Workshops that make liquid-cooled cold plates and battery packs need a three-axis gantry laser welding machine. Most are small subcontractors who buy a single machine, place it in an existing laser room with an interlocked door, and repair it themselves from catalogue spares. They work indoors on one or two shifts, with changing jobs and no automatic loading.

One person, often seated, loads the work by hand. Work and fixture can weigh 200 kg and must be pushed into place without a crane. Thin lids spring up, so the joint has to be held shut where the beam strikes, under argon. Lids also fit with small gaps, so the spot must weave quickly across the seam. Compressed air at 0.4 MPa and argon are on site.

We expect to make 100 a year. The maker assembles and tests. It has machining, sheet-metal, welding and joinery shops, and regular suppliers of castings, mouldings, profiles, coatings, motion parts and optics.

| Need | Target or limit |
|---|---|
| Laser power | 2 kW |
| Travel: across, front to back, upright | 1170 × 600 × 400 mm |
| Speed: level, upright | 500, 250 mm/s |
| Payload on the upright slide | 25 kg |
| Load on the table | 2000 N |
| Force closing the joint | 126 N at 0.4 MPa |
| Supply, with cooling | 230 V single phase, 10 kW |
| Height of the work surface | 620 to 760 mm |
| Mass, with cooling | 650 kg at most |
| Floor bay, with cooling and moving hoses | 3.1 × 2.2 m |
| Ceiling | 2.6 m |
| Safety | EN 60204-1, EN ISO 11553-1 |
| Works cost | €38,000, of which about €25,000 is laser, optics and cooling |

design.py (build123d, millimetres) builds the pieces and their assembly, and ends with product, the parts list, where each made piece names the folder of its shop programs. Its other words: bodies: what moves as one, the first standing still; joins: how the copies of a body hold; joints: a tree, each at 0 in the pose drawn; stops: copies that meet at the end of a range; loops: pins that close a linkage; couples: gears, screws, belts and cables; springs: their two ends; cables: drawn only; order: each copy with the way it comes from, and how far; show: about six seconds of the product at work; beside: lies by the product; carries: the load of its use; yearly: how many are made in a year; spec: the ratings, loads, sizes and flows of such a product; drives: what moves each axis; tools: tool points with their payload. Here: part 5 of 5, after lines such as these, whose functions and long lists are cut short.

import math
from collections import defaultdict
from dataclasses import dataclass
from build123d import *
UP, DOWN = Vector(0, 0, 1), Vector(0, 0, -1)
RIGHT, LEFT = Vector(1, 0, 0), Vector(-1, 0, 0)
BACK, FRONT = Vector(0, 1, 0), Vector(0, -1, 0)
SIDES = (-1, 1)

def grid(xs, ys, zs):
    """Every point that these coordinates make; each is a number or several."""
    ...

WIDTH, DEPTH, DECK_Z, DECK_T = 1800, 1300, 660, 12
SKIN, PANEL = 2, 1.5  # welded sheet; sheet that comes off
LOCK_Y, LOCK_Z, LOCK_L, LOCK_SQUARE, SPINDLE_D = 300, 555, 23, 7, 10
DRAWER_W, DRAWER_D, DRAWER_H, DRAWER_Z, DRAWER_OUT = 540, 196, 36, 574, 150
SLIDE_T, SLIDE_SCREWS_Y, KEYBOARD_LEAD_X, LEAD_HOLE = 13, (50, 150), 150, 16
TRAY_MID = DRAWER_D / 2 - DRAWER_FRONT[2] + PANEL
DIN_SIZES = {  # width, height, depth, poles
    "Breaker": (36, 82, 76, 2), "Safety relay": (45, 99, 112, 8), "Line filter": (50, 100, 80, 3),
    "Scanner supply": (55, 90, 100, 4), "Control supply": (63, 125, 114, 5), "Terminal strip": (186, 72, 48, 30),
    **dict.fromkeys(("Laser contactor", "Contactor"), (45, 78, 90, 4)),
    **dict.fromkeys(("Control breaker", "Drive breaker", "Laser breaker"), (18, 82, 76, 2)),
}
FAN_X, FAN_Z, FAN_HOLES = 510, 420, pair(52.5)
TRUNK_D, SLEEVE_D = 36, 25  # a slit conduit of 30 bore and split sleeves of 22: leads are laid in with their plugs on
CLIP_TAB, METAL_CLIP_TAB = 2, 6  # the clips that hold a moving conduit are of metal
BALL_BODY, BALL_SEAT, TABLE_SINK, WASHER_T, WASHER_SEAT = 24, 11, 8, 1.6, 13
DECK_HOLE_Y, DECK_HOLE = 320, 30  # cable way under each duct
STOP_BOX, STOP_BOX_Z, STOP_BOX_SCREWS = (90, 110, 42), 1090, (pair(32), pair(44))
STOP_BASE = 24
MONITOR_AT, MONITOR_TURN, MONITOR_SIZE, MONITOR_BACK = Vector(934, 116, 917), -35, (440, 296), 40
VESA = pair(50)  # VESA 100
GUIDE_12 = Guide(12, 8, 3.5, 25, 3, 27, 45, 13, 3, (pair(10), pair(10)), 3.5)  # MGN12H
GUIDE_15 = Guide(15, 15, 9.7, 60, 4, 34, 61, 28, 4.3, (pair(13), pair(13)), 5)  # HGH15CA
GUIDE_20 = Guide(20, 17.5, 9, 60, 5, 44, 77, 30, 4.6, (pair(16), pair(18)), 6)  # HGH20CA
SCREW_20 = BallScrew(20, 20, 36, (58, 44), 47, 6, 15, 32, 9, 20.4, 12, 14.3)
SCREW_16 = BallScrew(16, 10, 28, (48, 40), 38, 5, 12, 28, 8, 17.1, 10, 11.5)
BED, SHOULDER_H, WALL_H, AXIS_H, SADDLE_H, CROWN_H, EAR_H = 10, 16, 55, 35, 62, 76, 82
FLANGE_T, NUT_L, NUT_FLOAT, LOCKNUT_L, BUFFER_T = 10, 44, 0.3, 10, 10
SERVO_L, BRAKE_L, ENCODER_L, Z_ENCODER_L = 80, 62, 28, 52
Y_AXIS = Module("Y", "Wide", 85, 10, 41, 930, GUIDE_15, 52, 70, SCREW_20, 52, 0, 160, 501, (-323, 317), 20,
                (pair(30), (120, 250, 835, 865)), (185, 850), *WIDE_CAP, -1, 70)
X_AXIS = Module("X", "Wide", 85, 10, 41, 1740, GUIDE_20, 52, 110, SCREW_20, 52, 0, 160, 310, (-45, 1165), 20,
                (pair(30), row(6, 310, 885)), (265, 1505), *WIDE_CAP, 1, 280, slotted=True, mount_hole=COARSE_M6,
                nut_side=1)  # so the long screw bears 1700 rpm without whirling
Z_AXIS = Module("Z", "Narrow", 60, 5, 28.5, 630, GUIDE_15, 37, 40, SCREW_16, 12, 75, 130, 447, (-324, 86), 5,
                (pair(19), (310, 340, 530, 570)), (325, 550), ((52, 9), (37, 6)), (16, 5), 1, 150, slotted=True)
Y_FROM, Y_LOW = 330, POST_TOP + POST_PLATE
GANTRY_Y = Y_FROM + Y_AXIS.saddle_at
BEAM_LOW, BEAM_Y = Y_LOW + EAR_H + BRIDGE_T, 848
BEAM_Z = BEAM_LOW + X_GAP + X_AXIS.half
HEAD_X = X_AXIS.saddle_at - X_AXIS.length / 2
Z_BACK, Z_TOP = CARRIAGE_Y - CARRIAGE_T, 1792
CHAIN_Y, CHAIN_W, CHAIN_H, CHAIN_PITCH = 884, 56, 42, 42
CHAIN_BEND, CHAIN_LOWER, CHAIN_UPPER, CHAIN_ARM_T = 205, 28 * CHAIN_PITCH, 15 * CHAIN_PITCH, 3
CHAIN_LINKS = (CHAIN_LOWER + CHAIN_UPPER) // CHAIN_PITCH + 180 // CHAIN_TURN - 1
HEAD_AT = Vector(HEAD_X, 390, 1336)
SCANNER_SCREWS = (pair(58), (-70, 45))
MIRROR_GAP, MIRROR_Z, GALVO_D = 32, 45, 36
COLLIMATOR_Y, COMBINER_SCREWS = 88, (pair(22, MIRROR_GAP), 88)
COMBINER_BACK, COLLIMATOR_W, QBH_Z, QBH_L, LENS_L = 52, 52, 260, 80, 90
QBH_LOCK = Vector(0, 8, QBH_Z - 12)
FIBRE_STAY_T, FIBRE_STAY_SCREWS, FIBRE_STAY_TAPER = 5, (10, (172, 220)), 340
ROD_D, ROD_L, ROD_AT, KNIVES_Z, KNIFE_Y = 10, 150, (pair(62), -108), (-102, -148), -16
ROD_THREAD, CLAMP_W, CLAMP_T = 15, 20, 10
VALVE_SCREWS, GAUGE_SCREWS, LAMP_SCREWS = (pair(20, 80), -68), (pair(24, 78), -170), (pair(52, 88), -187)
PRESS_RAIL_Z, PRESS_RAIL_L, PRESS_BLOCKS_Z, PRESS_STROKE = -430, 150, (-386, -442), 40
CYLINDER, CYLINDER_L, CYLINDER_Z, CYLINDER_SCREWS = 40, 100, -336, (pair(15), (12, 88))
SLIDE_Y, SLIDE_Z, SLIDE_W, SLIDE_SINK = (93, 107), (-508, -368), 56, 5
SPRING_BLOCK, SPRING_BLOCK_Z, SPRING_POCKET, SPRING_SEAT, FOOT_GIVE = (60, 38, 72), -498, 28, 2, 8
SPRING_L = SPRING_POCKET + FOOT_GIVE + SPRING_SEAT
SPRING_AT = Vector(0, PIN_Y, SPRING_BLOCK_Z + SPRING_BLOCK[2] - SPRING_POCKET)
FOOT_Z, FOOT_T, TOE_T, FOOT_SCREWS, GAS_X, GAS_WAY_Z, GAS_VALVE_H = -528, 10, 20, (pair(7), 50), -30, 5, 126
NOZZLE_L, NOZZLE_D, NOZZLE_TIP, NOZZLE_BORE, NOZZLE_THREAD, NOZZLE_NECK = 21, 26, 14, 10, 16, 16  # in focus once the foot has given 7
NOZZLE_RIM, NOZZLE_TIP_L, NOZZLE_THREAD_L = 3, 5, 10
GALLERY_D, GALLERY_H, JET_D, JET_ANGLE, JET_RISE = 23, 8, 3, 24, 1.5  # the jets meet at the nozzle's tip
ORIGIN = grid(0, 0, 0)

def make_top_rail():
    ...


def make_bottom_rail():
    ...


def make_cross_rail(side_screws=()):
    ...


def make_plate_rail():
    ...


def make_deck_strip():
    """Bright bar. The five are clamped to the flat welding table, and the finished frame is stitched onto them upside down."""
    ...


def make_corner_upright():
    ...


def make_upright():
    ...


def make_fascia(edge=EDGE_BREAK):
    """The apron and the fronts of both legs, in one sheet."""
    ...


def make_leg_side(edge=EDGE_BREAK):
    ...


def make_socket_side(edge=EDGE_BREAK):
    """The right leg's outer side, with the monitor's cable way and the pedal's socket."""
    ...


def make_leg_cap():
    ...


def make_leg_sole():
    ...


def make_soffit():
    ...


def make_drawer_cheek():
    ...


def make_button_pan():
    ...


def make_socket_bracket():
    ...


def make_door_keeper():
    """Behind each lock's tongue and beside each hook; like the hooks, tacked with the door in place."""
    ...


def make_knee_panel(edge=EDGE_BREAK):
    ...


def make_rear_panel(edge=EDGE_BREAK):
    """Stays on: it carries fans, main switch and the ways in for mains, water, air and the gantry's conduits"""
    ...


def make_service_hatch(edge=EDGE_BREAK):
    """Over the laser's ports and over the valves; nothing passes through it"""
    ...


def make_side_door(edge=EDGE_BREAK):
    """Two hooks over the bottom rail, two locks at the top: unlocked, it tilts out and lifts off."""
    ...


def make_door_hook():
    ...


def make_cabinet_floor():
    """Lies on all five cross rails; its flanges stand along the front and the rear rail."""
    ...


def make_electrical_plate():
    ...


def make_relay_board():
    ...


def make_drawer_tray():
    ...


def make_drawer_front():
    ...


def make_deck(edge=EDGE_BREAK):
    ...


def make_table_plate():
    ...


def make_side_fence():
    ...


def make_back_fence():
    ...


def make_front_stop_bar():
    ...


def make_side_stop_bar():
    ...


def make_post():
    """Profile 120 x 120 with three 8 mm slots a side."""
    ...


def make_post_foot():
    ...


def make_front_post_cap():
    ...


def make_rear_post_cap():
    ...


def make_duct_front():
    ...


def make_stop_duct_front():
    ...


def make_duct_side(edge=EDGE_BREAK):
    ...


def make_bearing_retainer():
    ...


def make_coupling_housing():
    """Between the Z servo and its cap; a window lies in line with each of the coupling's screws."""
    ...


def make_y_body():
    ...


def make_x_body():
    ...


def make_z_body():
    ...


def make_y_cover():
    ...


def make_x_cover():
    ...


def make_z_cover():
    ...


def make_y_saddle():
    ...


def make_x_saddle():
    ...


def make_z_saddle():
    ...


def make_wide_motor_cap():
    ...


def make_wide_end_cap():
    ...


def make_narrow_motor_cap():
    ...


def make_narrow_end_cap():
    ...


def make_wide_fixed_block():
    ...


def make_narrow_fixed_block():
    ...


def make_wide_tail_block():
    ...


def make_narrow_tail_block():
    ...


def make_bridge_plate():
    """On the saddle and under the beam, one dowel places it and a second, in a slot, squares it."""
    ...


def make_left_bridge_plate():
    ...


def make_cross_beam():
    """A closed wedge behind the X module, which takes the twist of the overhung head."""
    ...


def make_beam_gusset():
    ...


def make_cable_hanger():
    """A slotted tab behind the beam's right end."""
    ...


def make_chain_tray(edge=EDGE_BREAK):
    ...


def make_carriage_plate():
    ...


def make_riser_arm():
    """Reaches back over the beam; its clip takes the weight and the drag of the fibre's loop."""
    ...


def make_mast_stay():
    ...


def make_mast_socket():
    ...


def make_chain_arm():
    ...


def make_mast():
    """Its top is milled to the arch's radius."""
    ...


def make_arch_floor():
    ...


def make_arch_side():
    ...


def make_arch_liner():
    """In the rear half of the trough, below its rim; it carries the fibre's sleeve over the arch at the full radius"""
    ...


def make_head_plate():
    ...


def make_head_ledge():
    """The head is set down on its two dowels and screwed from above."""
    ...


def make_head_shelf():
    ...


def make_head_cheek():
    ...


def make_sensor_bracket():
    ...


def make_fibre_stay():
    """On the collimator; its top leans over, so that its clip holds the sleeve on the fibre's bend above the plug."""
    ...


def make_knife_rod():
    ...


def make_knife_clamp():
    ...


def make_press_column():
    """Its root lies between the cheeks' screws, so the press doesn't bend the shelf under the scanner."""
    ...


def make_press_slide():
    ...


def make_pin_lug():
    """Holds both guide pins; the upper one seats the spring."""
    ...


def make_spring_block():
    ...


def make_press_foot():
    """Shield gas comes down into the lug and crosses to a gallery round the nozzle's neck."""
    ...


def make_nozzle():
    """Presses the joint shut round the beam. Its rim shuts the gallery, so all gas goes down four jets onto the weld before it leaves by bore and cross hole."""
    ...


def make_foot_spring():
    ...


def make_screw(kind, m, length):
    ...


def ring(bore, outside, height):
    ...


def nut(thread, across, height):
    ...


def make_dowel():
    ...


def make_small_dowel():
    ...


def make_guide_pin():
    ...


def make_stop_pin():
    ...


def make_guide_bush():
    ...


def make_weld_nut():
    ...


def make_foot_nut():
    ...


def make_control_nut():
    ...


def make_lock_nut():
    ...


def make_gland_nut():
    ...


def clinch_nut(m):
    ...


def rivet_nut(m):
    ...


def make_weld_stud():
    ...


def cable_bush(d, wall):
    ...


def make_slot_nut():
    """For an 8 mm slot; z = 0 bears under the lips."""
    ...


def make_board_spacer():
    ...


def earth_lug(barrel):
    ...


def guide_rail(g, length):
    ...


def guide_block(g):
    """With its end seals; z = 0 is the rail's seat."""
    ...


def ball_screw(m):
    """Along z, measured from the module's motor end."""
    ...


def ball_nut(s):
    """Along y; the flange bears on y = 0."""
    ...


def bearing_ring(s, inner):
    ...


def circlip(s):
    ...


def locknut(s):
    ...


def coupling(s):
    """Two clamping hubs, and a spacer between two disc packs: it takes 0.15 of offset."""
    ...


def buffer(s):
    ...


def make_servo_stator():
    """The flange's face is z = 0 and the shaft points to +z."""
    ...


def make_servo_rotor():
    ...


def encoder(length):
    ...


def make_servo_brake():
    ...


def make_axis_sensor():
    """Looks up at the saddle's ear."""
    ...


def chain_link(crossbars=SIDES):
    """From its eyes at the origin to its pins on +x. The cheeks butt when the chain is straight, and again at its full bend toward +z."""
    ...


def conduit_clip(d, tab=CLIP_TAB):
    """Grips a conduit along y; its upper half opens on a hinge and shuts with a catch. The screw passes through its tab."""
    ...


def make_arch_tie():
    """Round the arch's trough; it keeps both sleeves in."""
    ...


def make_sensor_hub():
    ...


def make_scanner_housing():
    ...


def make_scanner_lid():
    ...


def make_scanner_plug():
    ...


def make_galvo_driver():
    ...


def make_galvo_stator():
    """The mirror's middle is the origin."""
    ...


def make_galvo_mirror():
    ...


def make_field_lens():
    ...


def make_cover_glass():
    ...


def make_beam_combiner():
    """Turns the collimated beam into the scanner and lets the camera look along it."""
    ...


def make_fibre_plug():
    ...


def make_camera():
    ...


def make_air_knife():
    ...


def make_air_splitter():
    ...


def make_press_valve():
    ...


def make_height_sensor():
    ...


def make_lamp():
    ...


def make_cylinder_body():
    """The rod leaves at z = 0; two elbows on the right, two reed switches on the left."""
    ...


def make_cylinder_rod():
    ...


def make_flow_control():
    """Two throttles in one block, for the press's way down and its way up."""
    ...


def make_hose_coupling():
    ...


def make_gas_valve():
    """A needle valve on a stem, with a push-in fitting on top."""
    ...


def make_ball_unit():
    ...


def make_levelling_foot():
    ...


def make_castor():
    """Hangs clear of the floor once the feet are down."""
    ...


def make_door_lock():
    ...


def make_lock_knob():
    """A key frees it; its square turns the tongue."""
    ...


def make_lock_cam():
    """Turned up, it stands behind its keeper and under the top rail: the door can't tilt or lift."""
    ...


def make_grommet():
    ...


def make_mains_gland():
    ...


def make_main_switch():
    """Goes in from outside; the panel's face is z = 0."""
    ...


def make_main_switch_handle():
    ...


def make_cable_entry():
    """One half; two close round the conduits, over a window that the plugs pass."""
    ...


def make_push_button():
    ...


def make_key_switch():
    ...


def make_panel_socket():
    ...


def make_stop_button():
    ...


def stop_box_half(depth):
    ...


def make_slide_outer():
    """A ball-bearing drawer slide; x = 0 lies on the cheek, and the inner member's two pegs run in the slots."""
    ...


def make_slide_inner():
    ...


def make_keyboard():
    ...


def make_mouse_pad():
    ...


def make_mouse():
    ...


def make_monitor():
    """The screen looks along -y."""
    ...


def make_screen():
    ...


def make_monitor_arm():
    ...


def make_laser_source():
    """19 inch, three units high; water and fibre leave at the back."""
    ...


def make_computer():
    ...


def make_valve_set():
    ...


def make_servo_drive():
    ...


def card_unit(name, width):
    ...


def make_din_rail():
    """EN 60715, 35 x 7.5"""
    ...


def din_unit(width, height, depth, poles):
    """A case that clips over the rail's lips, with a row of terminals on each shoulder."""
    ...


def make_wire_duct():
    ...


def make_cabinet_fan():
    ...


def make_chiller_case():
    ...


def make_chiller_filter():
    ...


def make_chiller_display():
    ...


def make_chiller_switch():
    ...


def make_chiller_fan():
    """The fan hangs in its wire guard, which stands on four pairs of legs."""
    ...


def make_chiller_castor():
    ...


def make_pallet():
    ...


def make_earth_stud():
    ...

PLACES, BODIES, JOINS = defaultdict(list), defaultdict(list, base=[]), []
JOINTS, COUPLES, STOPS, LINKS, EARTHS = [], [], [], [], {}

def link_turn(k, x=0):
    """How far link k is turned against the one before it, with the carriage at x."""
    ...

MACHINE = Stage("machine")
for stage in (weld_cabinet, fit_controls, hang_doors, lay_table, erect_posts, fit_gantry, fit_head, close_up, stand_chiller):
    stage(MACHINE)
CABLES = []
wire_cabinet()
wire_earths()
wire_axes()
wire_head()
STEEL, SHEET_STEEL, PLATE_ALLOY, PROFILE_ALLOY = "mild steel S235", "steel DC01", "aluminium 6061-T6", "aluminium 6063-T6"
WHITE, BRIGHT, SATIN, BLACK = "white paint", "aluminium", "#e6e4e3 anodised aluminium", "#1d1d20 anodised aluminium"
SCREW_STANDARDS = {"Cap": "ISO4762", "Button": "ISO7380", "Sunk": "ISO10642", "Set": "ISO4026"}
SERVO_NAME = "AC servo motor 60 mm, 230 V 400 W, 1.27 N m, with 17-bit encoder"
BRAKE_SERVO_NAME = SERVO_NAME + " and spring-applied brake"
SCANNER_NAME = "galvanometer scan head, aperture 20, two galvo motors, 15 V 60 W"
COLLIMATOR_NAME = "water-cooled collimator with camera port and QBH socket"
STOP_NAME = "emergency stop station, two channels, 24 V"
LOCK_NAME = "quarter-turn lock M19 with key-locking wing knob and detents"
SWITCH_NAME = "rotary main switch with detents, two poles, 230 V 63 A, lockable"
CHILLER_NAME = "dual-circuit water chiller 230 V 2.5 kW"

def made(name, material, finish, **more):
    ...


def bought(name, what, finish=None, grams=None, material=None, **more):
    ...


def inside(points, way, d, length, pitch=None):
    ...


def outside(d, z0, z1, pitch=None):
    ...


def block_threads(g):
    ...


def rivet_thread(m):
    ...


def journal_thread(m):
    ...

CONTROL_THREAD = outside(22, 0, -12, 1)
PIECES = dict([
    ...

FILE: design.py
    made("Front post cap", PLATE_ALLOY, BRIGHT),
    made("Rear post cap", PLATE_ALLOY, BRIGHT),
    made("Y saddle", PLATE_ALLOY, BRIGHT),
    made("X saddle", PLATE_ALLOY, BRIGHT),
    made("Z saddle", PLATE_ALLOY, BRIGHT),
    made("Bridge plate", PLATE_ALLOY, BRIGHT),
    made("Left bridge plate", PLATE_ALLOY, BRIGHT),
    made("Beam gusset", PLATE_ALLOY, BRIGHT),
    made("Carriage plate", PLATE_ALLOY, BRIGHT),
    made("Mast stay", PLATE_ALLOY, BRIGHT),
    made("Mast socket", PLATE_ALLOY, BRIGHT),
    made("Head plate", PLATE_ALLOY, BRIGHT),
    made("Head ledge", PLATE_ALLOY, BRIGHT),
    made("Head shelf", PLATE_ALLOY, BRIGHT),
    made("Head cheek", PLATE_ALLOY, BRIGHT),
    made("Sensor bracket", PLATE_ALLOY, BRIGHT),
    made("Press column", PLATE_ALLOY, BRIGHT),
    made("Pin lug", PLATE_ALLOY, BRIGHT),
    made("Spring block", PLATE_ALLOY, BRIGHT),
    made("Wide motor cap", PLATE_ALLOY, BLACK),
    made("Wide end cap", PLATE_ALLOY, BLACK),
    made("Narrow motor cap", PLATE_ALLOY, BLACK),
    made("Narrow end cap", PLATE_ALLOY, BLACK),
    made("Wide fixed block", PLATE_ALLOY, BLACK),
    made("Narrow fixed block", PLATE_ALLOY, BLACK),
    made("Wide tail block", PLATE_ALLOY, BLACK),
    made("Narrow tail block", PLATE_ALLOY, BLACK),
    made("Bearing retainer", PLATE_ALLOY, BLACK),
    made("Coupling housing", PLATE_ALLOY, BLACK),
    made("Fibre stay", PLATE_ALLOY, BLACK),
    made("Press slide", PLATE_ALLOY, BLACK),
    made("Knife clamp", PLATE_ALLOY, "#a3242b anodised aluminium"),
    made("Knife rod", "stainless steel 303", "stainless steel"),
    made("Press foot", "brass C360", "brass", threads=inside(grid(0, 0, GALLERY_H), UP, NOZZLE_THREAD, TOE_T - GALLERY_H, 1)),
    made("Nozzle", "copper", "copper", threads=outside(NOZZLE_THREAD, NOZZLE_NECK - NOZZLE_THREAD_L, NOZZLE_NECK, 1)),
    made("Foot spring", "spring steel", "steel"),
    made("Arch liner", SHEET_STEEL, WHITE),
    bought("Dowel", "ISO2338 6x12"),
    bought("Small dowel", "ISO2338 5x12"),
    bought("Guide pin", "hardened and ground linear shaft 8 h6 x 100", "chrome", 39, "hardened steel"),
    bought("Stop pin", "hardened dowel pin 12 m6 x 40", "steel", 35, "hardened steel"),
    bought("Foot nut", "ISO4035 M16"),
    bought("Earth nut", "ISO4032 M5"),
    bought("Earth stud", "STUD M5x16"),
    bought("Clinch nut M4", "CLINCH M4"),
    bought("Clinch nut M5", "CLINCH M5"),
    bought("Rivet nut M5", "knurled steel rivet nut M5 with reduced head, for a plain hole", "zinc steel", 1.6, "steel", threads=rivet_thread(5)),
    bought("Rivet nut M6", "knurled steel rivet nut M6 with reduced head, for a plain hole", "zinc steel", 3.3, "steel", threads=rivet_thread(6)),
    bought("Weld stud", "weld stud ISO 13918 PT M5 x 10", "copper", 1.6, "mild steel S235", threads=outside(5, 0, 9.2)),
    bought("Deck bush", "rubber cable bush for a 30 hole", "black rubber", 3, "rubber"),
    bought("Cable bush", "rubber cable bush for a 16 hole", "black rubber", 0.7, "rubber"),
    bought("Toothed washer", "toothed lock washer DIN 6798 M5", "zinc steel", 0.25, "spring steel"),
    bought("Washer", "ISO7089 M6"),
    bought("Earth lug", "ring terminal M5 for 10 mm2", "tin", 4, "copper"),
    bought("Small earth lug", "ring terminal M5 for 4 mm2", "tin", 2, "copper"),
    bought("Guide bush", "sealed linear ball bush LM8UU", "steel", 13, "bearing steel 100Cr6"),
    bought("Weld nut", "weld nut DIN 929 M16", "steel", 30, "mild steel S235", threads=inside(ORIGIN, UP, 16, 13, 2)),
    bought("Control nut", "ring nut M22 x 1", "nickel", 6, "brass", threads=inside(ORIGIN, UP, 22, 5, 1)),
    bought("Lock nut", "ring nut M19 x 1", "zinc steel", 5, "steel", threads=inside(ORIGIN, UP, 19, 4, 1)),
    bought("Gland nut", "gland nut M25 x 1.5", "black plastic", 3, "PA6", threads=inside(ORIGIN, UP, 25, 5, 1.5)),
    bought("Slot nut", "slot nut M6 for an 8 mm slot", "zinc steel", 12, "steel", threads=inside(grid(0, 0, 3), DOWN, 6, 9)),
    bought("Board spacer", "STANDOFF M3x10"),
    bought("Y rail", f"linear guide rail HGR15 x {Y_AXIS.rail_l}", "steel", 1230, "hardened steel"),
    bought("X rail", f"linear guide rail HGR20 x {X_AXIS.rail_l}", "steel", 3580, "hardened steel"),
    bought("Z rail", f"linear guide rail HGR15 x {Z_AXIS.rail_l}", "steel", 840, "hardened steel"),
    bought("Press rail", "linear guide rail MGN12 x 150", "steel", 98, "hardened steel"),
    bought("Guide block 12", "preloaded linear ball guide block MGN12H", "steel", 54, "hardened steel", threads=block_threads(GUIDE_12)),
    bought("Guide block 15", "preloaded linear ball guide block HGH15CA", "steel", 180, "hardened steel", threads=block_threads(GUIDE_15)),
    bought("Guide block 20", "preloaded linear ball guide block HGH20CA", "steel", 300, "hardened steel", threads=block_threads(GUIDE_20)),
    bought("Y ball screw", "ball screw 20 x 20, C7, 907 long", "steel", 2120, "hardened steel", threads=journal_thread(Y_AXIS)),
    bought("Y ball nut", "ball screw 20 x 20, C7, 907 long", "steel", 330, "hardened steel"),
    bought("X ball screw", "ball screw 20 x 20, C7, 1574 long", "steel", 3750, "hardened steel", threads=journal_thread(X_AXIS)),
    bought("X ball nut", "ball screw 20 x 20, C7, 1574 long", "steel", 330, "hardened steel"),
    bought("Z ball screw", "ball screw 16 x 10, C7, 682 long", "steel", 1000, "hardened steel", threads=journal_thread(Z_AXIS)),
    bought("Z ball nut", "ball screw 16 x 10, C7, 682 long", "steel", 210, "hardened steel"),
    bought("Wide thrust outer ring", "angular-contact ball bearing 7002, sealed", "steel", 18, "bearing steel 100Cr6"),
    bought("Wide tail outer ring", "BEARING 6002"),
    bought("Wide thrust inner ring", "angular-contact ball bearing 7002, sealed", "steel", 6, "bearing steel 100Cr6"),
    bought("Wide tail inner ring", "BEARING 6002"),
    bought("Wide locknut", "self-locking bearing nut M15 x 1", "blackened steel", 14, "steel", threads=inside(ORIGIN, DOWN, SCREW_20.journal, LOCKNUT_L, 1)),
    bought("Wide circlip", "circlip DIN 471 15 x 1", "blackened steel", 0.7, "spring steel", flexible=True),
    bought("Wide coupling", "double-disc coupling with clamp hubs, 14 to 12, 6 N m", "aluminium", 65, "aluminium"),
    bought("Wide buffer", "polyurethane buffer ring 35 x 10", "#d98a1f rubber", 6, "TPU"),
    bought("Narrow thrust outer ring", "angular-contact ball bearing 7001, sealed", "steel", 18, "bearing steel 100Cr6"),
    bought("Narrow tail outer ring", "BEARING 6001"),
    bought("Narrow thrust inner ring", "angular-contact ball bearing 7001, sealed", "steel", 6, "bearing steel 100Cr6"),
    bought("Narrow tail inner ring", "BEARING 6001"),
    bought("Narrow locknut", "self-locking bearing nut M12 x 1", "blackened steel", 14, "steel", threads=inside(ORIGIN, DOWN, SCREW_16.journal, LOCKNUT_L, 1)),
    bought("Narrow circlip", "circlip DIN 471 12 x 1", "blackened steel", 0.7, "spring steel", flexible=True),
    bought("Narrow coupling", "double-disc coupling with clamp hubs, 14 to 10, 6 N m", "aluminium", 65, "aluminium"),
    bought("Narrow buffer", "polyurethane buffer ring 27 x 10", "#d98a1f rubber", 6, "TPU"),
    bought("Servo stator", SERVO_NAME, "aluminium", 850),
    bought("Servo rotor", SERVO_NAME, "steel", 350),
    bought("Servo encoder", SERVO_NAME, "black plastic", 100),
    bought("Z servo stator", BRAKE_SERVO_NAME, "dark grey paint", 850),

    bought("Z servo rotor", BRAKE_SERVO_NAME, "steel", 350),
    bought("Z servo brake", BRAKE_SERVO_NAME, "aluminium", 450),
    bought("Z servo encoder", BRAKE_SERVO_NAME, "black plastic", 130),
    bought("Axis sensor", "inductive proximity sensor for all metals, range 3 mm, 24 V", "black plastic", 15),
    bought("Sensor hub", "sensor distribution box, 6 x M8, 24 V", "black plastic", 90),
    bought("Chain link", "energy chain 42 x 56, radius 78, 48 links", "#2c2c30 plastic", 30, "PA6-GF30"),
    bought("Chain fixed end", "energy chain 42 x 56, radius 78, 48 links", "#2c2c30 plastic", 30, "PA6-GF30"),
    bought("Chain moving end", "energy chain 42 x 56, radius 78, 48 links", "#2c2c30 plastic", 30, "PA6-GF30"),
    bought("Conduit clip", "hinged conduit clip 25 with catch", "black plastic", 8, "PA6"),
    bought("Fibre clip", "hinged aluminium conduit clip 25 with catch", BLACK, 28, PLATE_ALLOY),
    bought("Trunk clip", "hinged conduit clip 36 with catch", "black plastic", 11, "PA6"),
    bought("Bow clip", "hinged aluminium conduit clip 36 with catch", BLACK, 30, PLATE_ALLOY),
    bought("Arch tie", "cable tie 4 x 250", "black plastic", 1.3, "PA6", flexible=True),
    bought("Scanner housing", SCANNER_NAME, "#9c2f33 paint", 2300, "aluminium", threads=inside(grid(*SCANNER_SCREWS, 0), UP, 5, 10) + inside(ORIGIN, UP, 85, 12, 1)),
    bought("Scanner lid", SCANNER_NAME, "aluminium", 600),
    bought("Scanner plug", SCANNER_NAME, "black plastic", 40),
    bought("Galvo driver", SCANNER_NAME, "green plastic", 200),
    bought("Galvo stator", SCANNER_NAME, "blackened steel", 330),
    bought("Galvo mirror", SCANNER_NAME, "chrome", 35),
    bought("Field lens", "F-theta lens 1080 nm, f 420, working distance 480, M85 x 1, with cover glass", "aluminium", 1400, threads=outside(85, 0, 10, 1)),
    bought("Cover glass", "F-theta lens 1080 nm, f 420, working distance 480, M85 x 1, with cover glass", "#2b3552 paint", 200),
    bought("Beam combiner", COLLIMATOR_NAME, "aluminium", 1900, "aluminium", threads=inside(grid([x - MIRROR_GAP for x in COMBINER_SCREWS[0]], 0, 0), UP, 5, 10)
                            + inside(grid(0, COMBINER_BACK, MIRROR_Z), FRONT, 25.4, 6, 0.794) + inside(grid(-COLLIMATOR_W / 2, *FIBRE_STAY_SCREWS), RIGHT, 4, 8)
                            + inside([QBH_LOCK], BACK, 4, 9)),
    bought("Fibre plug", "water-cooled QBH plug on the laser's delivery fibre", "blackened steel", 250),
    bought("Camera", "C-mount camera 12 V 3 W", "black paint", 160, threads=outside(25.4, 0, -4, 0.794)),
    bought("Air knife", "air knife 100 mm", "#1d1d20 anodised aluminium", 70, "aluminium", threads=[t for s in SIDES for t in inside(grid(s * (ROD_AT[0][1] - CLAMP_W / 2), 0, 0), LEFT * s, 4, 12)]),
    bought("Air splitter", "push-in Y connector, tube 10 to twice 6", "black plastic", 9, "PA6"),
    bought("Press valve", "5/2 solenoid valve 24 V 2.5 W", "dark grey paint", 130),
    bought("Height sensor", "laser distance sensor 24 V 1 W", "grey paint", 85),
    bought("Lamp", "LED bar lamp 24 V 8 W", "black paint", 260, "aluminium", threads=inside(grid(0, LAMP_SCREWS[0], 0), LEFT, 4, 8)),
    bought("Cylinder body", "air cylinder, bore 20, stroke 40, with elbows and reed switches", "aluminium", 300),
    bought("Cylinder rod", "air cylinder, bore 20, stroke 40, with elbows and reed switches", "chrome", 80, threads=outside(6, SLIDE_Z[1] - CYLINDER_Z, SLIDE_Z[1] - CYLINDER_Z - 10)),
    bought("Flow control", "twin air flow control with hose coupling", "aluminium", 60),
    bought("Hose coupling", "twin air flow control with hose coupling", "#e2673c plastic", 12),
    bought("Gas valve", "needle valve for shield gas, M8", "nickel", 120, "brass", threads=outside(8, 0, -8)),
    bought("Ball unit", "ball transfer unit, ball 15, body 24", "chrome", 45, "steel"),
    bought("Levelling foot", "levelling foot M16, pad 65", "#26332b paint", 300, "steel", threads=outside(16, 31, 100, 2)),
    bought("Castor", "low swivel castor 46, 200 kg", "black plastic", 260, "steel"),
    bought("Door lock", LOCK_NAME, "black plastic", 30, "zinc", threads=outside(19, 0, 1 - LOCK_L, 1)),
    bought("Lock knob", LOCK_NAME, "black plastic", 30, "zinc", threads=inside(grid(0, 0, 0.2 - LOCK_L - SKIN), UP, 5, 10)),
    bought("Lock cam", "tongue for a quarter-turn lock", "zinc steel", 10, "steel"),
    bought("Grommet", "rubber grommet for a 36 hole", "black rubber", 4, "rubber"),
    bought("Mains gland", "cable gland M25 x 1.5", "black plastic", 18, "PA6", threads=outside(25, 0, -10, 1.5)),
    bought("Main switch", SWITCH_NAME, "#f2a516 plastic", 300),
    bought("Main switch handle", SWITCH_NAME, "#c8302a plastic", 35),
    bought("Cable entry", "half of a split cable entry frame for conduits 36 and 25", "black plastic", 60, "PA6"),
    bought("Red button", "push button 22 mm, red, 24 V", "#7a2426 plastic", 35, threads=CONTROL_THREAD),
    bought("Key switch", "key switch 22 mm, 24 V", "chrome", 55, threads=CONTROL_THREAD),
    bought("USB socket", "USB panel socket 22 mm", "black plastic", 25, threads=CONTROL_THREAD),
    bought("Pedal socket", "foot switch socket 22 mm, 24 V", "black plastic", 25, threads=CONTROL_THREAD),
    bought("Stop box", STOP_NAME, "black plastic", 130),
    bought("Stop box lid", STOP_NAME, "#f2a516 plastic", 70),
    bought("Stop button", STOP_NAME, "#c8302a plastic", 45),
    bought("Slide outer", "ball-bearing drawer slide 200", "zinc steel", 110, "steel", threads=inside(grid(0, SLIDE_SCREWS_Y, 0), RIGHT, 4, 6)),
    bought("Slide inner", "ball-bearing drawer slide 200", "zinc steel", 70, "steel", threads=inside(grid(SLIDE_T, SLIDE_SCREWS_Y, 0), LEFT, 4, 6)),
    bought("Keyboard", "USB keyboard", "black plastic", 500),
    bought("Mouse pad", "mouse pad 180 x 220", "black rubber", 50, "rubber"),
    bought("Mouse", "USB mouse", "black plastic", 90),
    bought("Monitor", "monitor 20 inch, 230 V 20 W, VESA 100", "black plastic", 1900, threads=inside(grid(VESA, MONITOR_BACK, VESA), FRONT, 4, 8)),
    bought("Screen", "monitor 20 inch, 230 V 20 W, VESA 100", "#24160f plastic", 600),
    bought("Monitor arm", "folding monitor arm, VESA 100", "grey paint", 1100, "steel"),
    bought("Laser source", "fibre laser source 2 kW, 19 inch, 230 V 6 kW, water-cooled, with two-channel interlock", "dark grey paint", 40000),
    bought("Computer", "industrial PC 230 V 90 W", "black paint", 3800),
    bought("Valve set", "air regulator with pressure switch and two solenoid valves 24 V 5 W", "aluminium", 1300),
    bought("Servo drive", "servo drive 230 V 400 W, 2.8 A, 9 A peak, with STO and built-in 40 W braking resistor", "dark grey plastic", 900),
    bought("Motion controller", "four-axis motion controller 24 V 10 W", "black paint", 650),
    bought("Scanner card", "scanner and laser controller XY2-100, 24 V 8 W", "blue paint", 400),
    bought("DIN rail", "DIN rail 35 x 7.5 x 800", "zinc steel", 280, "steel"),
    bought("Wire duct", "slotted wire duct 60 x 60 x 800", "grey plastic", 380, "PVC"),
    bought("Laser breaker", "circuit breaker, live and neutral, 230 V 32 A", "white plastic", 110),
    bought("Drive breaker", "circuit breaker, live and neutral, 230 V 16 A", "white plastic", 110),
    bought("Control breaker", "circuit breaker, live and neutral, 230 V 6 A", "white plastic", 110),
    bought("Breaker", "circuit breaker, two poles, 230 V 50 A", "white plastic", 240),
    bought("Contactor", "contactor 230 V 25 A with mirror contact, coil 24 V", "grey plastic", 380),
    bought("Laser contactor", "contactor 230 V 40 A with mirror contact, coil 24 V", "grey plastic", 450),
    bought("Line filter", "mains filter 230 V 16 A for DIN rail", "aluminium", 450),
    bought("Safety relay", "two-channel safety relay 24 V with search and reset inputs, instant and delayed contacts", "yellow plastic", 330),
    bought("Scanner supply", "power supply 230 V to +-15 V 3 A", "aluminium", 400),
    bought("Control supply", "power supply 230 V to 24 V 10 A", "aluminium", 1000),
    bought("Terminal strip", "terminal strip, 30 ways, 57 A", "grey plastic", 420),
    bought("Cabinet fan", "fan 120 mm 24 V 5 W with filter", "black plastic", 250, threads=inside(grid(FAN_HOLES, FAN_HOLES, 0), UP, 4, 10)),
    bought("Chiller case", CHILLER_NAME, "white paint", 50000),
    bought("Chiller filter", CHILLER_NAME, "black plastic", 200),
    bought("Chiller fan", CHILLER_NAME, "dark grey paint", 3500),
    bought("Chiller display", CHILLER_NAME, "black plastic", 150),
    bought("Chiller switch", CHILLER_NAME, "black plastic", 100),
    bought("Chiller castor", CHILLER_NAME, "black plastic", 220),
    bought("Pallet", "plywood shipping pallet 640 x 800", "pine", 7000, "plywood"),
    *[bought(name, f"{SCREW_STANDARDS[name.split()[0]]} {name.split()[-1]}", "zinc steel") for name in PLACES if " screw M" in name],
])


def placed(name, piece):
    return [place * piece for place in PLACES[name]]


if __name__ == "__main__":
    assembly = Compound(children=[
        *placed("Top rail", make_top_rail()),  # Top rail
        *placed("Bottom rail", make_bottom_rail()),  # Bottom rail
        *placed("Cross rail", make_cross_rail()),  # Cross rail
        *placed("Plate rail", make_plate_rail()),  # Plate rail
        *placed("Corner upright", make_corner_upright()),  # Corner upright
        *placed("Upright", make_upright()),  # Upright
        *placed("Deck strip", make_deck_strip()),  # Deck strip
        *placed("Leg cap", make_leg_cap()),  # Leg cap
        *placed("Leg sole", make_leg_sole()),  # Leg sole
        *placed("Mast", make_mast()),  # Mast
        *placed("Fascia", make_fascia()),  # Fascia
        *placed("Leg side", make_leg_side()),  # Leg side
        *placed("Socket side", make_socket_side()),  # Socket side
        *placed("Soffit", make_soffit()),  # Soffit
        *placed("Drawer cheek", make_drawer_cheek()),  # Drawer cheek
        *placed("Button pan", make_button_pan()),  # Button pan
        *placed("Socket bracket", make_socket_bracket()),  # Socket bracket
        *placed("Door keeper", make_door_keeper()),  # Door keeper
        *placed("Knee panel", make_knee_panel()),  # Knee panel
        *placed("Rear panel", make_rear_panel()),  # Rear panel
        *placed("Service hatch", make_service_hatch()),  # Service hatch
        *placed("Side door", make_side_door()),  # Side door
        *placed("Door hook", make_door_hook()),  # Door hook
        *placed("Drawer tray", make_drawer_tray()),  # Drawer tray
        *placed("Drawer front", make_drawer_front()),  # Drawer front
        *placed("Duct front", make_duct_front()),  # Duct front
        *placed("Stop duct front", make_stop_duct_front()),  # Stop duct front
        *placed("Duct side", make_duct_side()),  # Duct side
        *placed("Chain tray", make_chain_tray()),  # Chain tray
        *placed("Chain arm", make_chain_arm()),  # Chain arm
        *placed("Arch floor", make_arch_floor()),  # Arch floor
        *placed("Arch side", make_arch_side()),  # Arch side
        *placed("Arch liner", make_arch_liner()),  # Arch liner
        *placed("Cable hanger", make_cable_hanger()),  # Cable hanger
        *placed("Riser arm", make_riser_arm()),  # Riser arm
        *placed("Cabinet floor", make_cabinet_floor()),  # Cabinet floor
        *placed("Electrical plate", make_electrical_plate()),  # Electrical plate
        *placed("Relay board", make_relay_board()),  # Relay board
        *placed("Table plate", make_table_plate()),  # Table plate
        *placed("Side fence", make_side_fence()),  # Side fence
        *placed("Back fence", make_back_fence()),  # Back fence
        *placed("Front stop bar", make_front_stop_bar()),  # Front stop bar
        *placed("Side stop bar", make_side_stop_bar()),  # Side stop bar
        *placed("Post", make_post()),  # Post
        *placed("Y body", make_y_body()),  # Y body
        *placed("X body", make_x_body()),  # X body
        *placed("Z body", make_z_body()),  # Z body
        *placed("Cross beam", make_cross_beam()),  # Cross beam
        *placed("Y cover", make_y_cover()),  # Y cover
        *placed("X cover", make_x_cover()),  # X cover
        *placed("Z cover", make_z_cover()),  # Z cover
        *placed("Deck", make_deck()),  # Deck
        *placed("Post foot", make_post_foot()),  # Post foot
        *placed("Front post cap", make_front_post_cap()),  # Front post cap
        *placed("Rear post cap", make_rear_post_cap()),  # Rear post cap
        *placed("Y saddle", make_y_saddle()),  # Y saddle
        *placed("X saddle", make_x_saddle()),  # X saddle
        *placed("Z saddle", make_z_saddle()),  # Z saddle
        *placed("Bridge plate", make_bridge_plate()),  # Bridge plate
        *placed("Left bridge plate", make_left_bridge_plate()),  # Left bridge plate
        *placed("Beam gusset", make_beam_gusset()),  # Beam gusset
        *placed("Carriage plate", make_carriage_plate()),  # Carriage plate
        *placed("Mast stay", make_mast_stay()),  # Mast stay
        *placed("Mast socket", make_mast_socket()),  # Mast socket
        *placed("Head plate", make_head_plate()),  # Head plate
        *placed("Head ledge", make_head_ledge()),  # Head ledge
        *placed("Head shelf", make_head_shelf()),  # Head shelf
        *placed("Head cheek", make_head_cheek()),  # Head cheek
        *placed("Sensor bracket", make_sensor_bracket()),  # Sensor bracket
        *placed("Press column", make_press_column()),  # Press column
        *placed("Pin lug", make_pin_lug()),  # Pin lug
        *placed("Spring block", make_spring_block()),  # Spring block
        *placed("Wide motor cap", make_wide_motor_cap()),  # Wide motor cap
        *placed("Wide end cap", make_wide_end_cap()),  # Wide end cap
        *placed("Narrow motor cap", make_narrow_motor_cap()),  # Narrow motor cap
        *placed("Narrow end cap", make_narrow_end_cap()),  # Narrow end cap
        *placed("Wide fixed block", make_wide_fixed_block()),  # Wide fixed block
        *placed("Narrow fixed block", make_narrow_fixed_block()),  # Narrow fixed block
        *placed("Wide tail block", make_wide_tail_block()),  # Wide tail block
        *placed("Narrow tail block", make_narrow_tail_block()),  # Narrow tail block
        *placed("Bearing retainer", make_bearing_retainer()),  # Bearing retainer
        *placed("Coupling housing", make_coupling_housing()),  # Coupling housing
        *placed("Fibre stay", make_fibre_stay()),  # Fibre stay
        *placed("Press slide", make_press_slide()),  # Press slide
        *placed("Knife clamp", make_knife_clamp()),  # Knife clamp
        *placed("Knife rod", make_knife_rod()),  # Knife rod
        *placed("Press foot", make_press_foot()),  # Press foot
        *placed("Nozzle", make_nozzle()),  # Nozzle
        *placed("Foot spring", make_foot_spring()),  # Foot spring
        *placed("Dowel", make_dowel()),  # Dowel
        *placed("Small dowel", make_small_dowel()),  # Small dowel
        *placed("Guide pin", make_guide_pin()),  # Guide pin
        *placed("Stop pin", make_stop_pin()),  # Stop pin
        *placed("Foot nut", make_foot_nut()),  # Foot nut
        *placed("Earth nut", nut(5, 8, 4.7)),  # Earth nut
        *placed("Earth stud", make_earth_stud()),  # Earth stud
        *placed("Clinch nut M4", clinch_nut(4)),  # Clinch nut M4
        *placed("Clinch nut M5", clinch_nut(5)),  # Clinch nut M5
        *placed("Rivet nut M5", rivet_nut(5)),  # Rivet nut M5
        *placed("Rivet nut M6", rivet_nut(6)),  # Rivet nut M6
        *placed("Weld stud", make_weld_stud()),  # Weld stud
        *placed("Deck bush", cable_bush(DECK_HOLE, DECK_T)),  # Deck bush
        *placed("Cable bush", cable_bush(LEAD_HOLE, PANEL)),  # Cable bush
        *placed("Toothed washer", ring(5.3, 10, 0.6)),  # Toothed washer
        *placed("Washer", ring(6.4, 12, WASHER_T)),  # Washer
        *placed("Earth lug", earth_lug(7)),  # Earth lug
        *placed("Small earth lug", earth_lug(6)),  # Small earth lug
        *placed("Guide bush", make_guide_bush()),  # Guide bush
        *placed("Weld nut", make_weld_nut()),  # Weld nut
        *placed("Control nut", make_control_nut()),  # Control nut
        *placed("Lock nut", make_lock_nut()),  # Lock nut
        *placed("Gland nut", make_gland_nut()),  # Gland nut
        *placed("Slot nut", make_slot_nut()),  # Slot nut
        *placed("Board spacer", make_board_spacer()),  # Board spacer
        *placed("Y rail", guide_rail(Y_AXIS.guide, Y_AXIS.rail_l)),  # Y rail
        *placed("X rail", guide_rail(X_AXIS.guide, X_AXIS.rail_l)),  # X rail
        *placed("Z rail", guide_rail(Z_AXIS.guide, Z_AXIS.rail_l)),  # Z rail
        *placed("Press rail", guide_rail(GUIDE_12, PRESS_RAIL_L)),  # Press rail
        *placed("Guide block 12", guide_block(GUIDE_12)),  # Guide block 12
        *placed("Guide block 15", guide_block(GUIDE_15)),  # Guide block 15
        *placed("Guide block 20", guide_block(GUIDE_20)),  # Guide block 20
        *placed("Y ball screw", ball_screw(Y_AXIS)),  # Y ball screw
        *placed("Y ball nut", ball_nut(Y_AXIS.screw)),  # Y ball nut
        *placed("X ball screw", ball_screw(X_AXIS)),  # X ball screw
        *placed("X ball nut", ball_nut(X_AXIS.screw)),  # X ball nut
        *placed("Z ball screw", ball_screw(Z_AXIS)),  # Z ball screw
        *placed("Z ball nut", ball_nut(Z_AXIS.screw)),  # Z ball nut
        *placed("Wide thrust outer ring", bearing_ring(SCREW_20, False)),  # Wide thrust outer ring
        *placed("Wide tail outer ring", bearing_ring(SCREW_20, False)),  # Wide tail outer ring
        *placed("Wide thrust inner ring", bearing_ring(SCREW_20, True)),  # Wide thrust inner ring
        *placed("Wide tail inner ring", bearing_ring(SCREW_20, True)),  # Wide tail inner ring
        *placed("Wide locknut", locknut(SCREW_20)),  # Wide locknut
        *placed("Wide circlip", circlip(SCREW_20)),  # Wide circlip
        *placed("Wide coupling", coupling(SCREW_20)),  # Wide coupling
        *placed("Wide buffer", buffer(SCREW_20)),  # Wide buffer
        *placed("Narrow thrust outer ring", bearing_ring(SCREW_16, False)),  # Narrow thrust outer ring
        *placed("Narrow tail outer ring", bearing_ring(SCREW_16, False)),  # Narrow tail outer ring
        *placed("Narrow thrust inner ring", bearing_ring(SCREW_16, True)),  # Narrow thrust inner ring
        *placed("Narrow tail inner ring", bearing_ring(SCREW_16, True)),  # Narrow tail inner ring
        *placed("Narrow locknut", locknut(SCREW_16)),  # Narrow locknut
        *placed("Narrow circlip", circlip(SCREW_16)),  # Narrow circlip
        *placed("Narrow coupling", coupling(SCREW_16)),  # Narrow coupling
        *placed("Narrow buffer", buffer(SCREW_16)),  # Narrow buffer
        *placed("Servo stator", make_servo_stator()),  # Servo stator
        *placed("Servo rotor", make_servo_rotor()),  # Servo rotor
        *placed("Servo encoder", encoder(ENCODER_L)),  # Servo encoder
        *placed("Z servo stator", make_servo_stator()),  # Z servo stator
        *placed("Z servo rotor", make_servo_rotor()),  # Z servo rotor
        *placed("Z servo brake", make_servo_brake()),  # Z servo brake
        *placed("Z servo encoder", encoder(Z_ENCODER_L)),  # Z servo encoder
        *placed("Axis sensor", make_axis_sensor()),  # Axis sensor
        *placed("Sensor hub", make_sensor_hub()),  # Sensor hub
        *placed("Chain link", chain_link()),  # Chain link
        *placed("Chain fixed end", chain_link(crossbars=(-1,))),  # Chain fixed end
        *placed("Chain moving end", chain_link(crossbars=(1,))),  # Chain moving end
        *placed("Conduit clip", conduit_clip(SLEEVE_D)),  # Conduit clip
        *placed("Fibre clip", conduit_clip(SLEEVE_D, METAL_CLIP_TAB)),  # Fibre clip
        *placed("Trunk clip", conduit_clip(TRUNK_D)),  # Trunk clip
        *placed("Bow clip", conduit_clip(TRUNK_D, METAL_CLIP_TAB)),  # Bow clip
        *placed("Arch tie", make_arch_tie()),  # Arch tie
        *placed("Scanner housing", make_scanner_housing()),  # Scanner housing
        *placed("Scanner lid", make_scanner_lid()),  # Scanner lid
        *placed("Scanner plug", make_scanner_plug()),  # Scanner plug
        *placed("Galvo driver", make_galvo_driver()),  # Galvo driver
        *placed("Galvo stator", make_galvo_stator()),  # Galvo stator
        *placed("Galvo mirror", make_galvo_mirror()),  # Galvo mirror
        *placed("Field lens", make_field_lens()),  # Field lens
        *placed("Cover glass", make_cover_glass()),  # Cover glass
        *placed("Beam combiner", make_beam_combiner()),  # Beam combiner
        *placed("Fibre plug", make_fibre_plug()),  # Fibre plug
        *placed("Camera", make_camera()),  # Camera
        *placed("Air knife", make_air_knife()),  # Air knife
        *placed("Air splitter", make_air_splitter()),  # Air splitter
        *placed("Press valve", make_press_valve()),  # Press valve
        *placed("Height sensor", make_height_sensor()),  # Height sensor
        *placed("Lamp", make_lamp()),  # Lamp
        *placed("Cylinder body", make_cylinder_body()),  # Cylinder body
        *placed("Cylinder rod", make_cylinder_rod()),  # Cylinder rod
        *placed("Flow control", make_flow_control()),  # Flow control
        *placed("Hose coupling", make_hose_coupling()),  # Hose coupling
        *placed("Gas valve", make_gas_valve()),  # Gas valve
        *placed("Ball unit", make_ball_unit()),  # Ball unit
        *placed("Levelling foot", make_levelling_foot()),  # Levelling foot
        *placed("Castor", make_castor()),  # Castor
        *placed("Door lock", make_door_lock()),  # Door lock
        *placed("Lock knob", make_lock_knob()),  # Lock knob
        *placed("Lock cam", make_lock_cam()),  # Lock cam
        *placed("Grommet", make_grommet()),  # Grommet
        *placed("Mains gland", make_mains_gland()),  # Mains gland
        *placed("Main switch", make_main_switch()),  # Main switch
        *placed("Main switch handle", make_main_switch_handle()),  # Main switch handle
        *placed("Cable entry", make_cable_entry()),  # Cable entry
        *placed("Red button", make_push_button()),  # Red button
        *placed("Key switch", make_key_switch()),  # Key switch
        *placed("USB socket", make_panel_socket()),  # USB socket
        *placed("Pedal socket", make_panel_socket()),  # Pedal socket
        *placed("Stop box", stop_box_half(STOP_BASE)),  # Stop box
        *placed("Stop box lid", stop_box_half(STOP_BOX[2] - STOP_BASE)),  # Stop box lid
        *placed("Stop button", make_stop_button()),  # Stop button
        *placed("Slide outer", make_slide_outer()),  # Slide outer
        *placed("Slide inner", make_slide_inner()),  # Slide inner
        *placed("Keyboard", make_keyboard()),  # Keyboard
        *placed("Mouse pad", make_mouse_pad()),  # Mouse pad
        *placed("Mouse", make_mouse()),  # Mouse
        *placed("Monitor", make_monitor()),  # Monitor
        *placed("Screen", make_screen()),  # Screen
        *placed("Monitor arm", make_monitor_arm()),  # Monitor arm
        *placed("Laser source", make_laser_source()),  # Laser source
        *placed("Computer", make_computer()),  # Computer
        *placed("Valve set", make_valve_set()),  # Valve set
        *placed("Servo drive", make_servo_drive()),  # Servo drive
        *placed("Motion controller", card_unit("Motion controller", 200)),  # Motion controller
        *placed("Scanner card", card_unit("Scanner card", 160)),  # Scanner card
        *placed("DIN rail", make_din_rail()),  # DIN rail
        *placed("Wire duct", make_wire_duct()),  # Wire duct
        *placed("Laser breaker", din_unit(*DIN_SIZES["Laser breaker"])),  # Laser breaker
        *placed("Drive breaker", din_unit(*DIN_SIZES["Drive breaker"])),  # Drive breaker
        *placed("Control breaker", din_unit(*DIN_SIZES["Control breaker"])),  # Control breaker
        *placed("Breaker", din_unit(*DIN_SIZES["Breaker"])),  # Breaker
        *placed("Contactor", din_unit(*DIN_SIZES["Contactor"])),  # Contactor
        *placed("Laser contactor", din_unit(*DIN_SIZES["Laser contactor"])),  # Laser contactor
        *placed("Line filter", din_unit(*DIN_SIZES["Line filter"])),  # Line filter
        *placed("Safety relay", din_unit(*DIN_SIZES["Safety relay"])),  # Safety relay
        *placed("Scanner supply", din_unit(*DIN_SIZES["Scanner supply"])),  # Scanner supply
        *placed("Control supply", din_unit(*DIN_SIZES["Control supply"])),  # Control supply
        *placed("Terminal strip", din_unit(*DIN_SIZES["Terminal strip"])),  # Terminal strip
        *placed("Cabinet fan", make_cabinet_fan()),  # Cabinet fan
        *placed("Chiller case", make_chiller_case()),  # Chiller case
        *placed("Chiller filter", make_chiller_filter()),  # Chiller filter
        *placed("Chiller fan", make_chiller_fan()),  # Chiller fan
        *placed("Chiller display", make_chiller_display()),  # Chiller display
        *placed("Chiller switch", make_chiller_switch()),  # Chiller switch
        *placed("Chiller castor", make_chiller_castor()),  # Chiller castor
        *placed("Pallet", make_pallet()),  # Pallet
        *placed("Button screw M3x6", make_screw("Button", 3, 6)),  # Button screw M3x6
        *placed("Button screw M4x6", make_screw("Button", 4, 6)),  # Button screw M4x6
        *placed("Button screw M4x8", make_screw("Button", 4, 8)),  # Button screw M4x8
        *placed("Button screw M4x10", make_screw("Button", 4, 10)),  # Button screw M4x10
        *placed("Button screw M4x12", make_screw("Button", 4, 12)),  # Button screw M4x12
        *placed("Button screw M5x8", make_screw("Button", 5, 8)),  # Button screw M5x8
        *placed("Button screw M5x10", make_screw("Button", 5, 10)),  # Button screw M5x10
        *placed("Button screw M5x12", make_screw("Button", 5, 12)),  # Button screw M5x12
        *placed("Button screw M5x16", make_screw("Button", 5, 16)),  # Button screw M5x16
        *placed("Button screw M6x12", make_screw("Button", 6, 12)),  # Button screw M6x12
        *placed("Button screw M6x16", make_screw("Button", 6, 16)),  # Button screw M6x16
        *placed("Button screw M6x20", make_screw("Button", 6, 20)),  # Button screw M6x20
        *placed("Cap screw M3x10", make_screw("Cap", 3, 10)),  # Cap screw M3x10
        *placed("Cap screw M3x12", make_screw("Cap", 3, 12)),  # Cap screw M3x12
        *placed("Cap screw M3x20", make_screw("Cap", 3, 20)),  # Cap screw M3x20
        *placed("Cap screw M3x25", make_screw("Cap", 3, 25)),  # Cap screw M3x25
        *placed("Cap screw M4x16", make_screw("Cap", 4, 16)),  # Cap screw M4x16
        *placed("Cap screw M4x20", make_screw("Cap", 4, 20)),  # Cap screw M4x20
        *placed("Cap screw M4x25", make_screw("Cap", 4, 25)),  # Cap screw M4x25
        *placed("Cap screw M4x30", make_screw("Cap", 4, 30)),  # Cap screw M4x30
        *placed("Cap screw M4x50", make_screw("Cap", 4, 50)),  # Cap screw M4x50
        *placed("Cap screw M5x16", make_screw("Cap", 5, 16)),  # Cap screw M5x16
        *placed("Cap screw M5x20", make_screw("Cap", 5, 20)),  # Cap screw M5x20
        *placed("Cap screw M5x25", make_screw("Cap", 5, 25)),  # Cap screw M5x25
        *placed("Cap screw M5x50", make_screw("Cap", 5, 50)),  # Cap screw M5x50
        *placed("Cap screw M5x90", make_screw("Cap", 5, 90)),  # Cap screw M5x90
        *placed("Cap screw M6x16", make_screw("Cap", 6, 16)),  # Cap screw M6x16
        *placed("Cap screw M6x20", make_screw("Cap", 6, 20)),  # Cap screw M6x20
        *placed("Cap screw M6x25", make_screw("Cap", 6, 25)),  # Cap screw M6x25
        *placed("Cap screw M6x30", make_screw("Cap", 6, 30)),  # Cap screw M6x30
        *placed("Cap screw M8x25", make_screw("Cap", 8, 25)),  # Cap screw M8x25
        *placed("Set screw M4x5", make_screw("Set", 4, 5)),  # Set screw M4x5
        *placed("Set screw M4x8", make_screw("Set", 4, 8)),  # Set screw M4x8
        *placed("Set screw M8x10", make_screw("Set", 8, 10)),  # Set screw M8x10
        *placed("Sunk screw M4x12", make_screw("Sunk", 4, 12)),  # Sunk screw M4x12
        *placed("Sunk screw M5x20", make_screw("Sunk", 5, 20)),  # Sunk screw M5x20
        *placed("Sunk screw M5x25", make_screw("Sunk", 5, 25)),  # Sunk screw M5x25
        *placed("Sunk screw M6x20", make_screw("Sunk", 6, 20)),  # Sunk screw M6x20
        *placed("Sunk screw M8x30", make_screw("Sunk", 8, 30)),  # Sunk screw M8x30
        *placed("Sunk screw M8x35", make_screw("Sunk", 8, 35)),  # Sunk screw M8x35
    ])


def slide(name, on, moves, at, axis, travel):
    return {"name": name, "type": "slide", "on": on, "moves": moves, "at": at, "axis": axis, "range": travel}


def mirror_axis(name, at, axis):
    return {"name": name, "type": "hinge", "on": "head", "moves": name, "at": HEAD_AT + at, "axis": axis, "range": [-10, 10]}


def thrust(screw, torque):
    """Newtons from a servo's torque through a ball screw of 90 % efficiency."""
    return round(0.9 * 2000 * math.pi * torque / screw.lead)


def servo_drive(m, stator, rotor, motors=1):
    return {"joint": m.name, "by": [stator, rotor], "rated": motors * thrust(m.screw, 1.27), "peak": motors * thrust(m.screw, 3.8),
            "speed": 25 * m.screw.lead, "brake": m is Z_AXIS}  # at 1500 rpm

def traverse(start, end):
    """X at full speed; the chain rolls on by one link for every two pitches."""
    step = 2 * CHAIN_PITCH if end > start else -2 * CHAIN_PITCH
    for x in range(start + step, end + step, step):
        laid = [k for k, (_, _, body) in enumerate(LINKS) if body != "gantry" and k * CHAIN_PITCH < CHAIN_LOWER + x / 2]
        turning = [k for k in range(CHAIN_LINKS) if link_turn(k, x) != link_turn(k, x - step)]
        yield {"move": {"X": x, **{f"link {k}": link_turn(k, x) - link_turn(k) for k in laid + turning}}, "seconds": 0.17, "steady": True}


NOZZLE_AT = HEAD_AT + UP * (FOOT_Z - NOZZLE_L)
SPOT_PITCH = 8 * CHAIN_PITCH
SPOT_WELD = [
    {"move": {"press": PRESS_STROKE}, "seconds": 0.4},
    {"move": {"first mirror": 0.15, "second mirror": -0.15}, "light": True, "seconds": 0.2},
    {"move": {"first mirror": -0.15, "second mirror": 0.15}, "seconds": 0.2},
    {"move": {"press": 0, "first mirror": 0, "second mirror": 0}, "light": False, "seconds": 0.4},
]

product = {
    "name": "Gantry laser welding machine",
    "yearly": 100,
    "pieces": PIECES,
    "bodies": BODIES,
    "joins": JOINS,
    # Y, X and Z work over 600, 1170 and 400 between their limit sensors.
    "joints": [
        slide("Y", "base", "gantry", (0, GANTRY_Y, Y_LOW + AXIS_H), BACK, Y_AXIS.travel),
        slide("X", "gantry", "carriage", (HEAD_X, BEAM_Y - AXIS_H, BEAM_Z), RIGHT, X_AXIS.travel),
        slide("Z", "carriage", "head", (HEAD_X, Z_BACK - AXIS_H, Z_TOP - Z_AXIS.saddle_at), DOWN, Z_AXIS.travel),
        slide("press", "head", "press", HEAD_AT + Vector(0, SLIDE_Y[1], sum(PRESS_BLOCKS_Z) / 2), DOWN, (0, PRESS_STROKE)),
        slide("foot", "press", "foot", HEAD_AT + SPRING_AT, UP, (0, FOOT_GIVE)),
        slide("drawer", "base", "drawer", (0, TRAY_MID, DRAWER_Z), FRONT, (0, DRAWER_OUT)),
        mirror_axis("first mirror", Vector(MIRROR_GAP, 0, MIRROR_Z), UP),
        mirror_axis("second mirror", UP * MIRROR_Z, FRONT),
        *JOINTS,
    ],
    "loops": [{"between": [LINKS[-2][2], "carriage"], "at": LINKS[-1][1].position, "axis": FRONT}],  # the carriage drags the energy chain by its last pin
    "couples": COUPLES,
    "stops": [
        *STOPS,
        *[{"joint": "press", "at": at, "between": ["Cylinder rod-1", "Cylinder body-1"]} for at in (0, PRESS_STROKE)],
        {"joint": "foot", "at": 0, "between": ["Spring block-1", "Pin lug-1"]},
        {"joint": "foot", "at": FOOT_GIVE, "between": ["Spring block-1", "Pin lug-2"]},
    ],
    "springs": [{"copy": "Foot spring-1", "from": ["foot", HEAD_AT + SPRING_AT], "to": ["press", HEAD_AT + SPRING_AT + UP * SPRING_L]}],
    "drives": [
        servo_drive(Y_AXIS, "Servo stator-1", "Servo rotor-1", motors=2),  # the sum of this motor and the right one, which runs in step
        servo_drive(X_AXIS, "Servo stator-3", "Servo rotor-3"),
        servo_drive(Z_AXIS, "Z servo stator-1", "Z servo rotor-1"),
        {"joint": "press", "by": ["Cylinder body-1", "Cylinder rod-1"], "rated": 126, "peak": 126, "speed": 150},  # bore 20 at 0.4 MPa
        {"joint": "first mirror", "by": ["Galvo stator-1", "Galvo mirror-1"], "rated": 0.1, "peak": 0.4, "speed": 900},
        {"joint": "second mirror", "by": ["Galvo stator-2", "Galvo mirror-2"], "rated": 0.1, "peak": 0.4, "speed": 900},
    ],
    "tools": [{"on": "Head shelf-1", "at": NOZZLE_AT, "payload_kg": 25}],
    # Rails: 230 V 50 A in 10 mm2 from the mains gland through main switch and breaker to the terminal strip; earth from there to plate, frame, panels, doors and modules.
    #   32 A breaker and laser contactor: laser source, 26 A in 6 mm2. 16 A breaker, contactor and line filter: four servo drives (2.8 A each, 9 A at peak).
    #   6 A breaker: computer, monitor and both supplies, 3 A.
    #   24 V 10 A from the control supply: safety relay, motion controller, scanner card, fans, sensors, lamp.
    #   +-15 V 3 A from the scanner supply: both galvanometers. The chiller has its own mains lead.
    # Y left, Y right: drives 1 and 2, motor and encoder cables up the ducts. X: drive 3, by the bow to the beam.
    # Z: drive 4, by the bow and the energy chain. Its torque limit keeps the downward thrust to 200 N, for the press's sake.
    #   Its own brake output works the 24 V 0.3 A brake through relay 1; a 33 V clamp lets the brake set in 20 ms. Each motor cable has an earth core.
    # Press valve, gas valve and air-knife valve: relays 2 to 4. Laser and, by the hanging loop, galvanometers: scanner card.
    # Twelve axis sensors, two reed switches, the air's pressure switch, height sensor and lamp: motion controller, those of Z and the head by two hubs.
    # Stop button, key switch and the door switch of the laser room: safety relay, on two channels.
    #   It takes a reset only within 30 s of the search button, which ships loose for the wall behind the machine. Reset and start are in a loose box for the wall outside the door.
    #   At once it opens both channels of the laser's own interlock and drops the laser contactor, tells controller and scanner card to stop,
    #   and takes the 24 V off the relay board, so that the Z brake sets, the press lifts and gas and air stop.
    #   0.2 s later it opens both STO channels of all four drives and drops their contactor. It won't reset while either contactor sticks.
    "cables": CABLES,
    "order": MACHINE.steps,
    "show": [
        {"move": {"Y": -200, "Z": -80}, "seconds": 0.7},
        *traverse(0, SPOT_PITCH),
        {"move": {"Z": 53}, "seconds": 0.9},
        *SPOT_WELD,
        *traverse(SPOT_PITCH, 2 * SPOT_PITCH),
        *SPOT_WELD,
        {"move": {"Y": 110}, "light": True, "seconds": 1.3, "steady": True},
        {"move": {"Y": 0, "Z": 0}, "light": False, "seconds": 0.4},
        *traverse(2 * SPOT_PITCH, 0),
    ],
    "carries": [{"on": ["Table plate-1"], "newtons": 2000}],
    "beside": ["Pallet-1"],
    "spec": {
        "grams": 543000,
        "volts": 230,
        "watts": 10000,
        "flows": [{"of": "argon", "bar": 0.1, "in": HEAD_AT + Vector(GAS_X, 0, FOOT_Z + TOE_T + GAS_VALVE_H) + DOWN, "out": NOZZLE_AT + UP, "bore": 3}],
    },
}
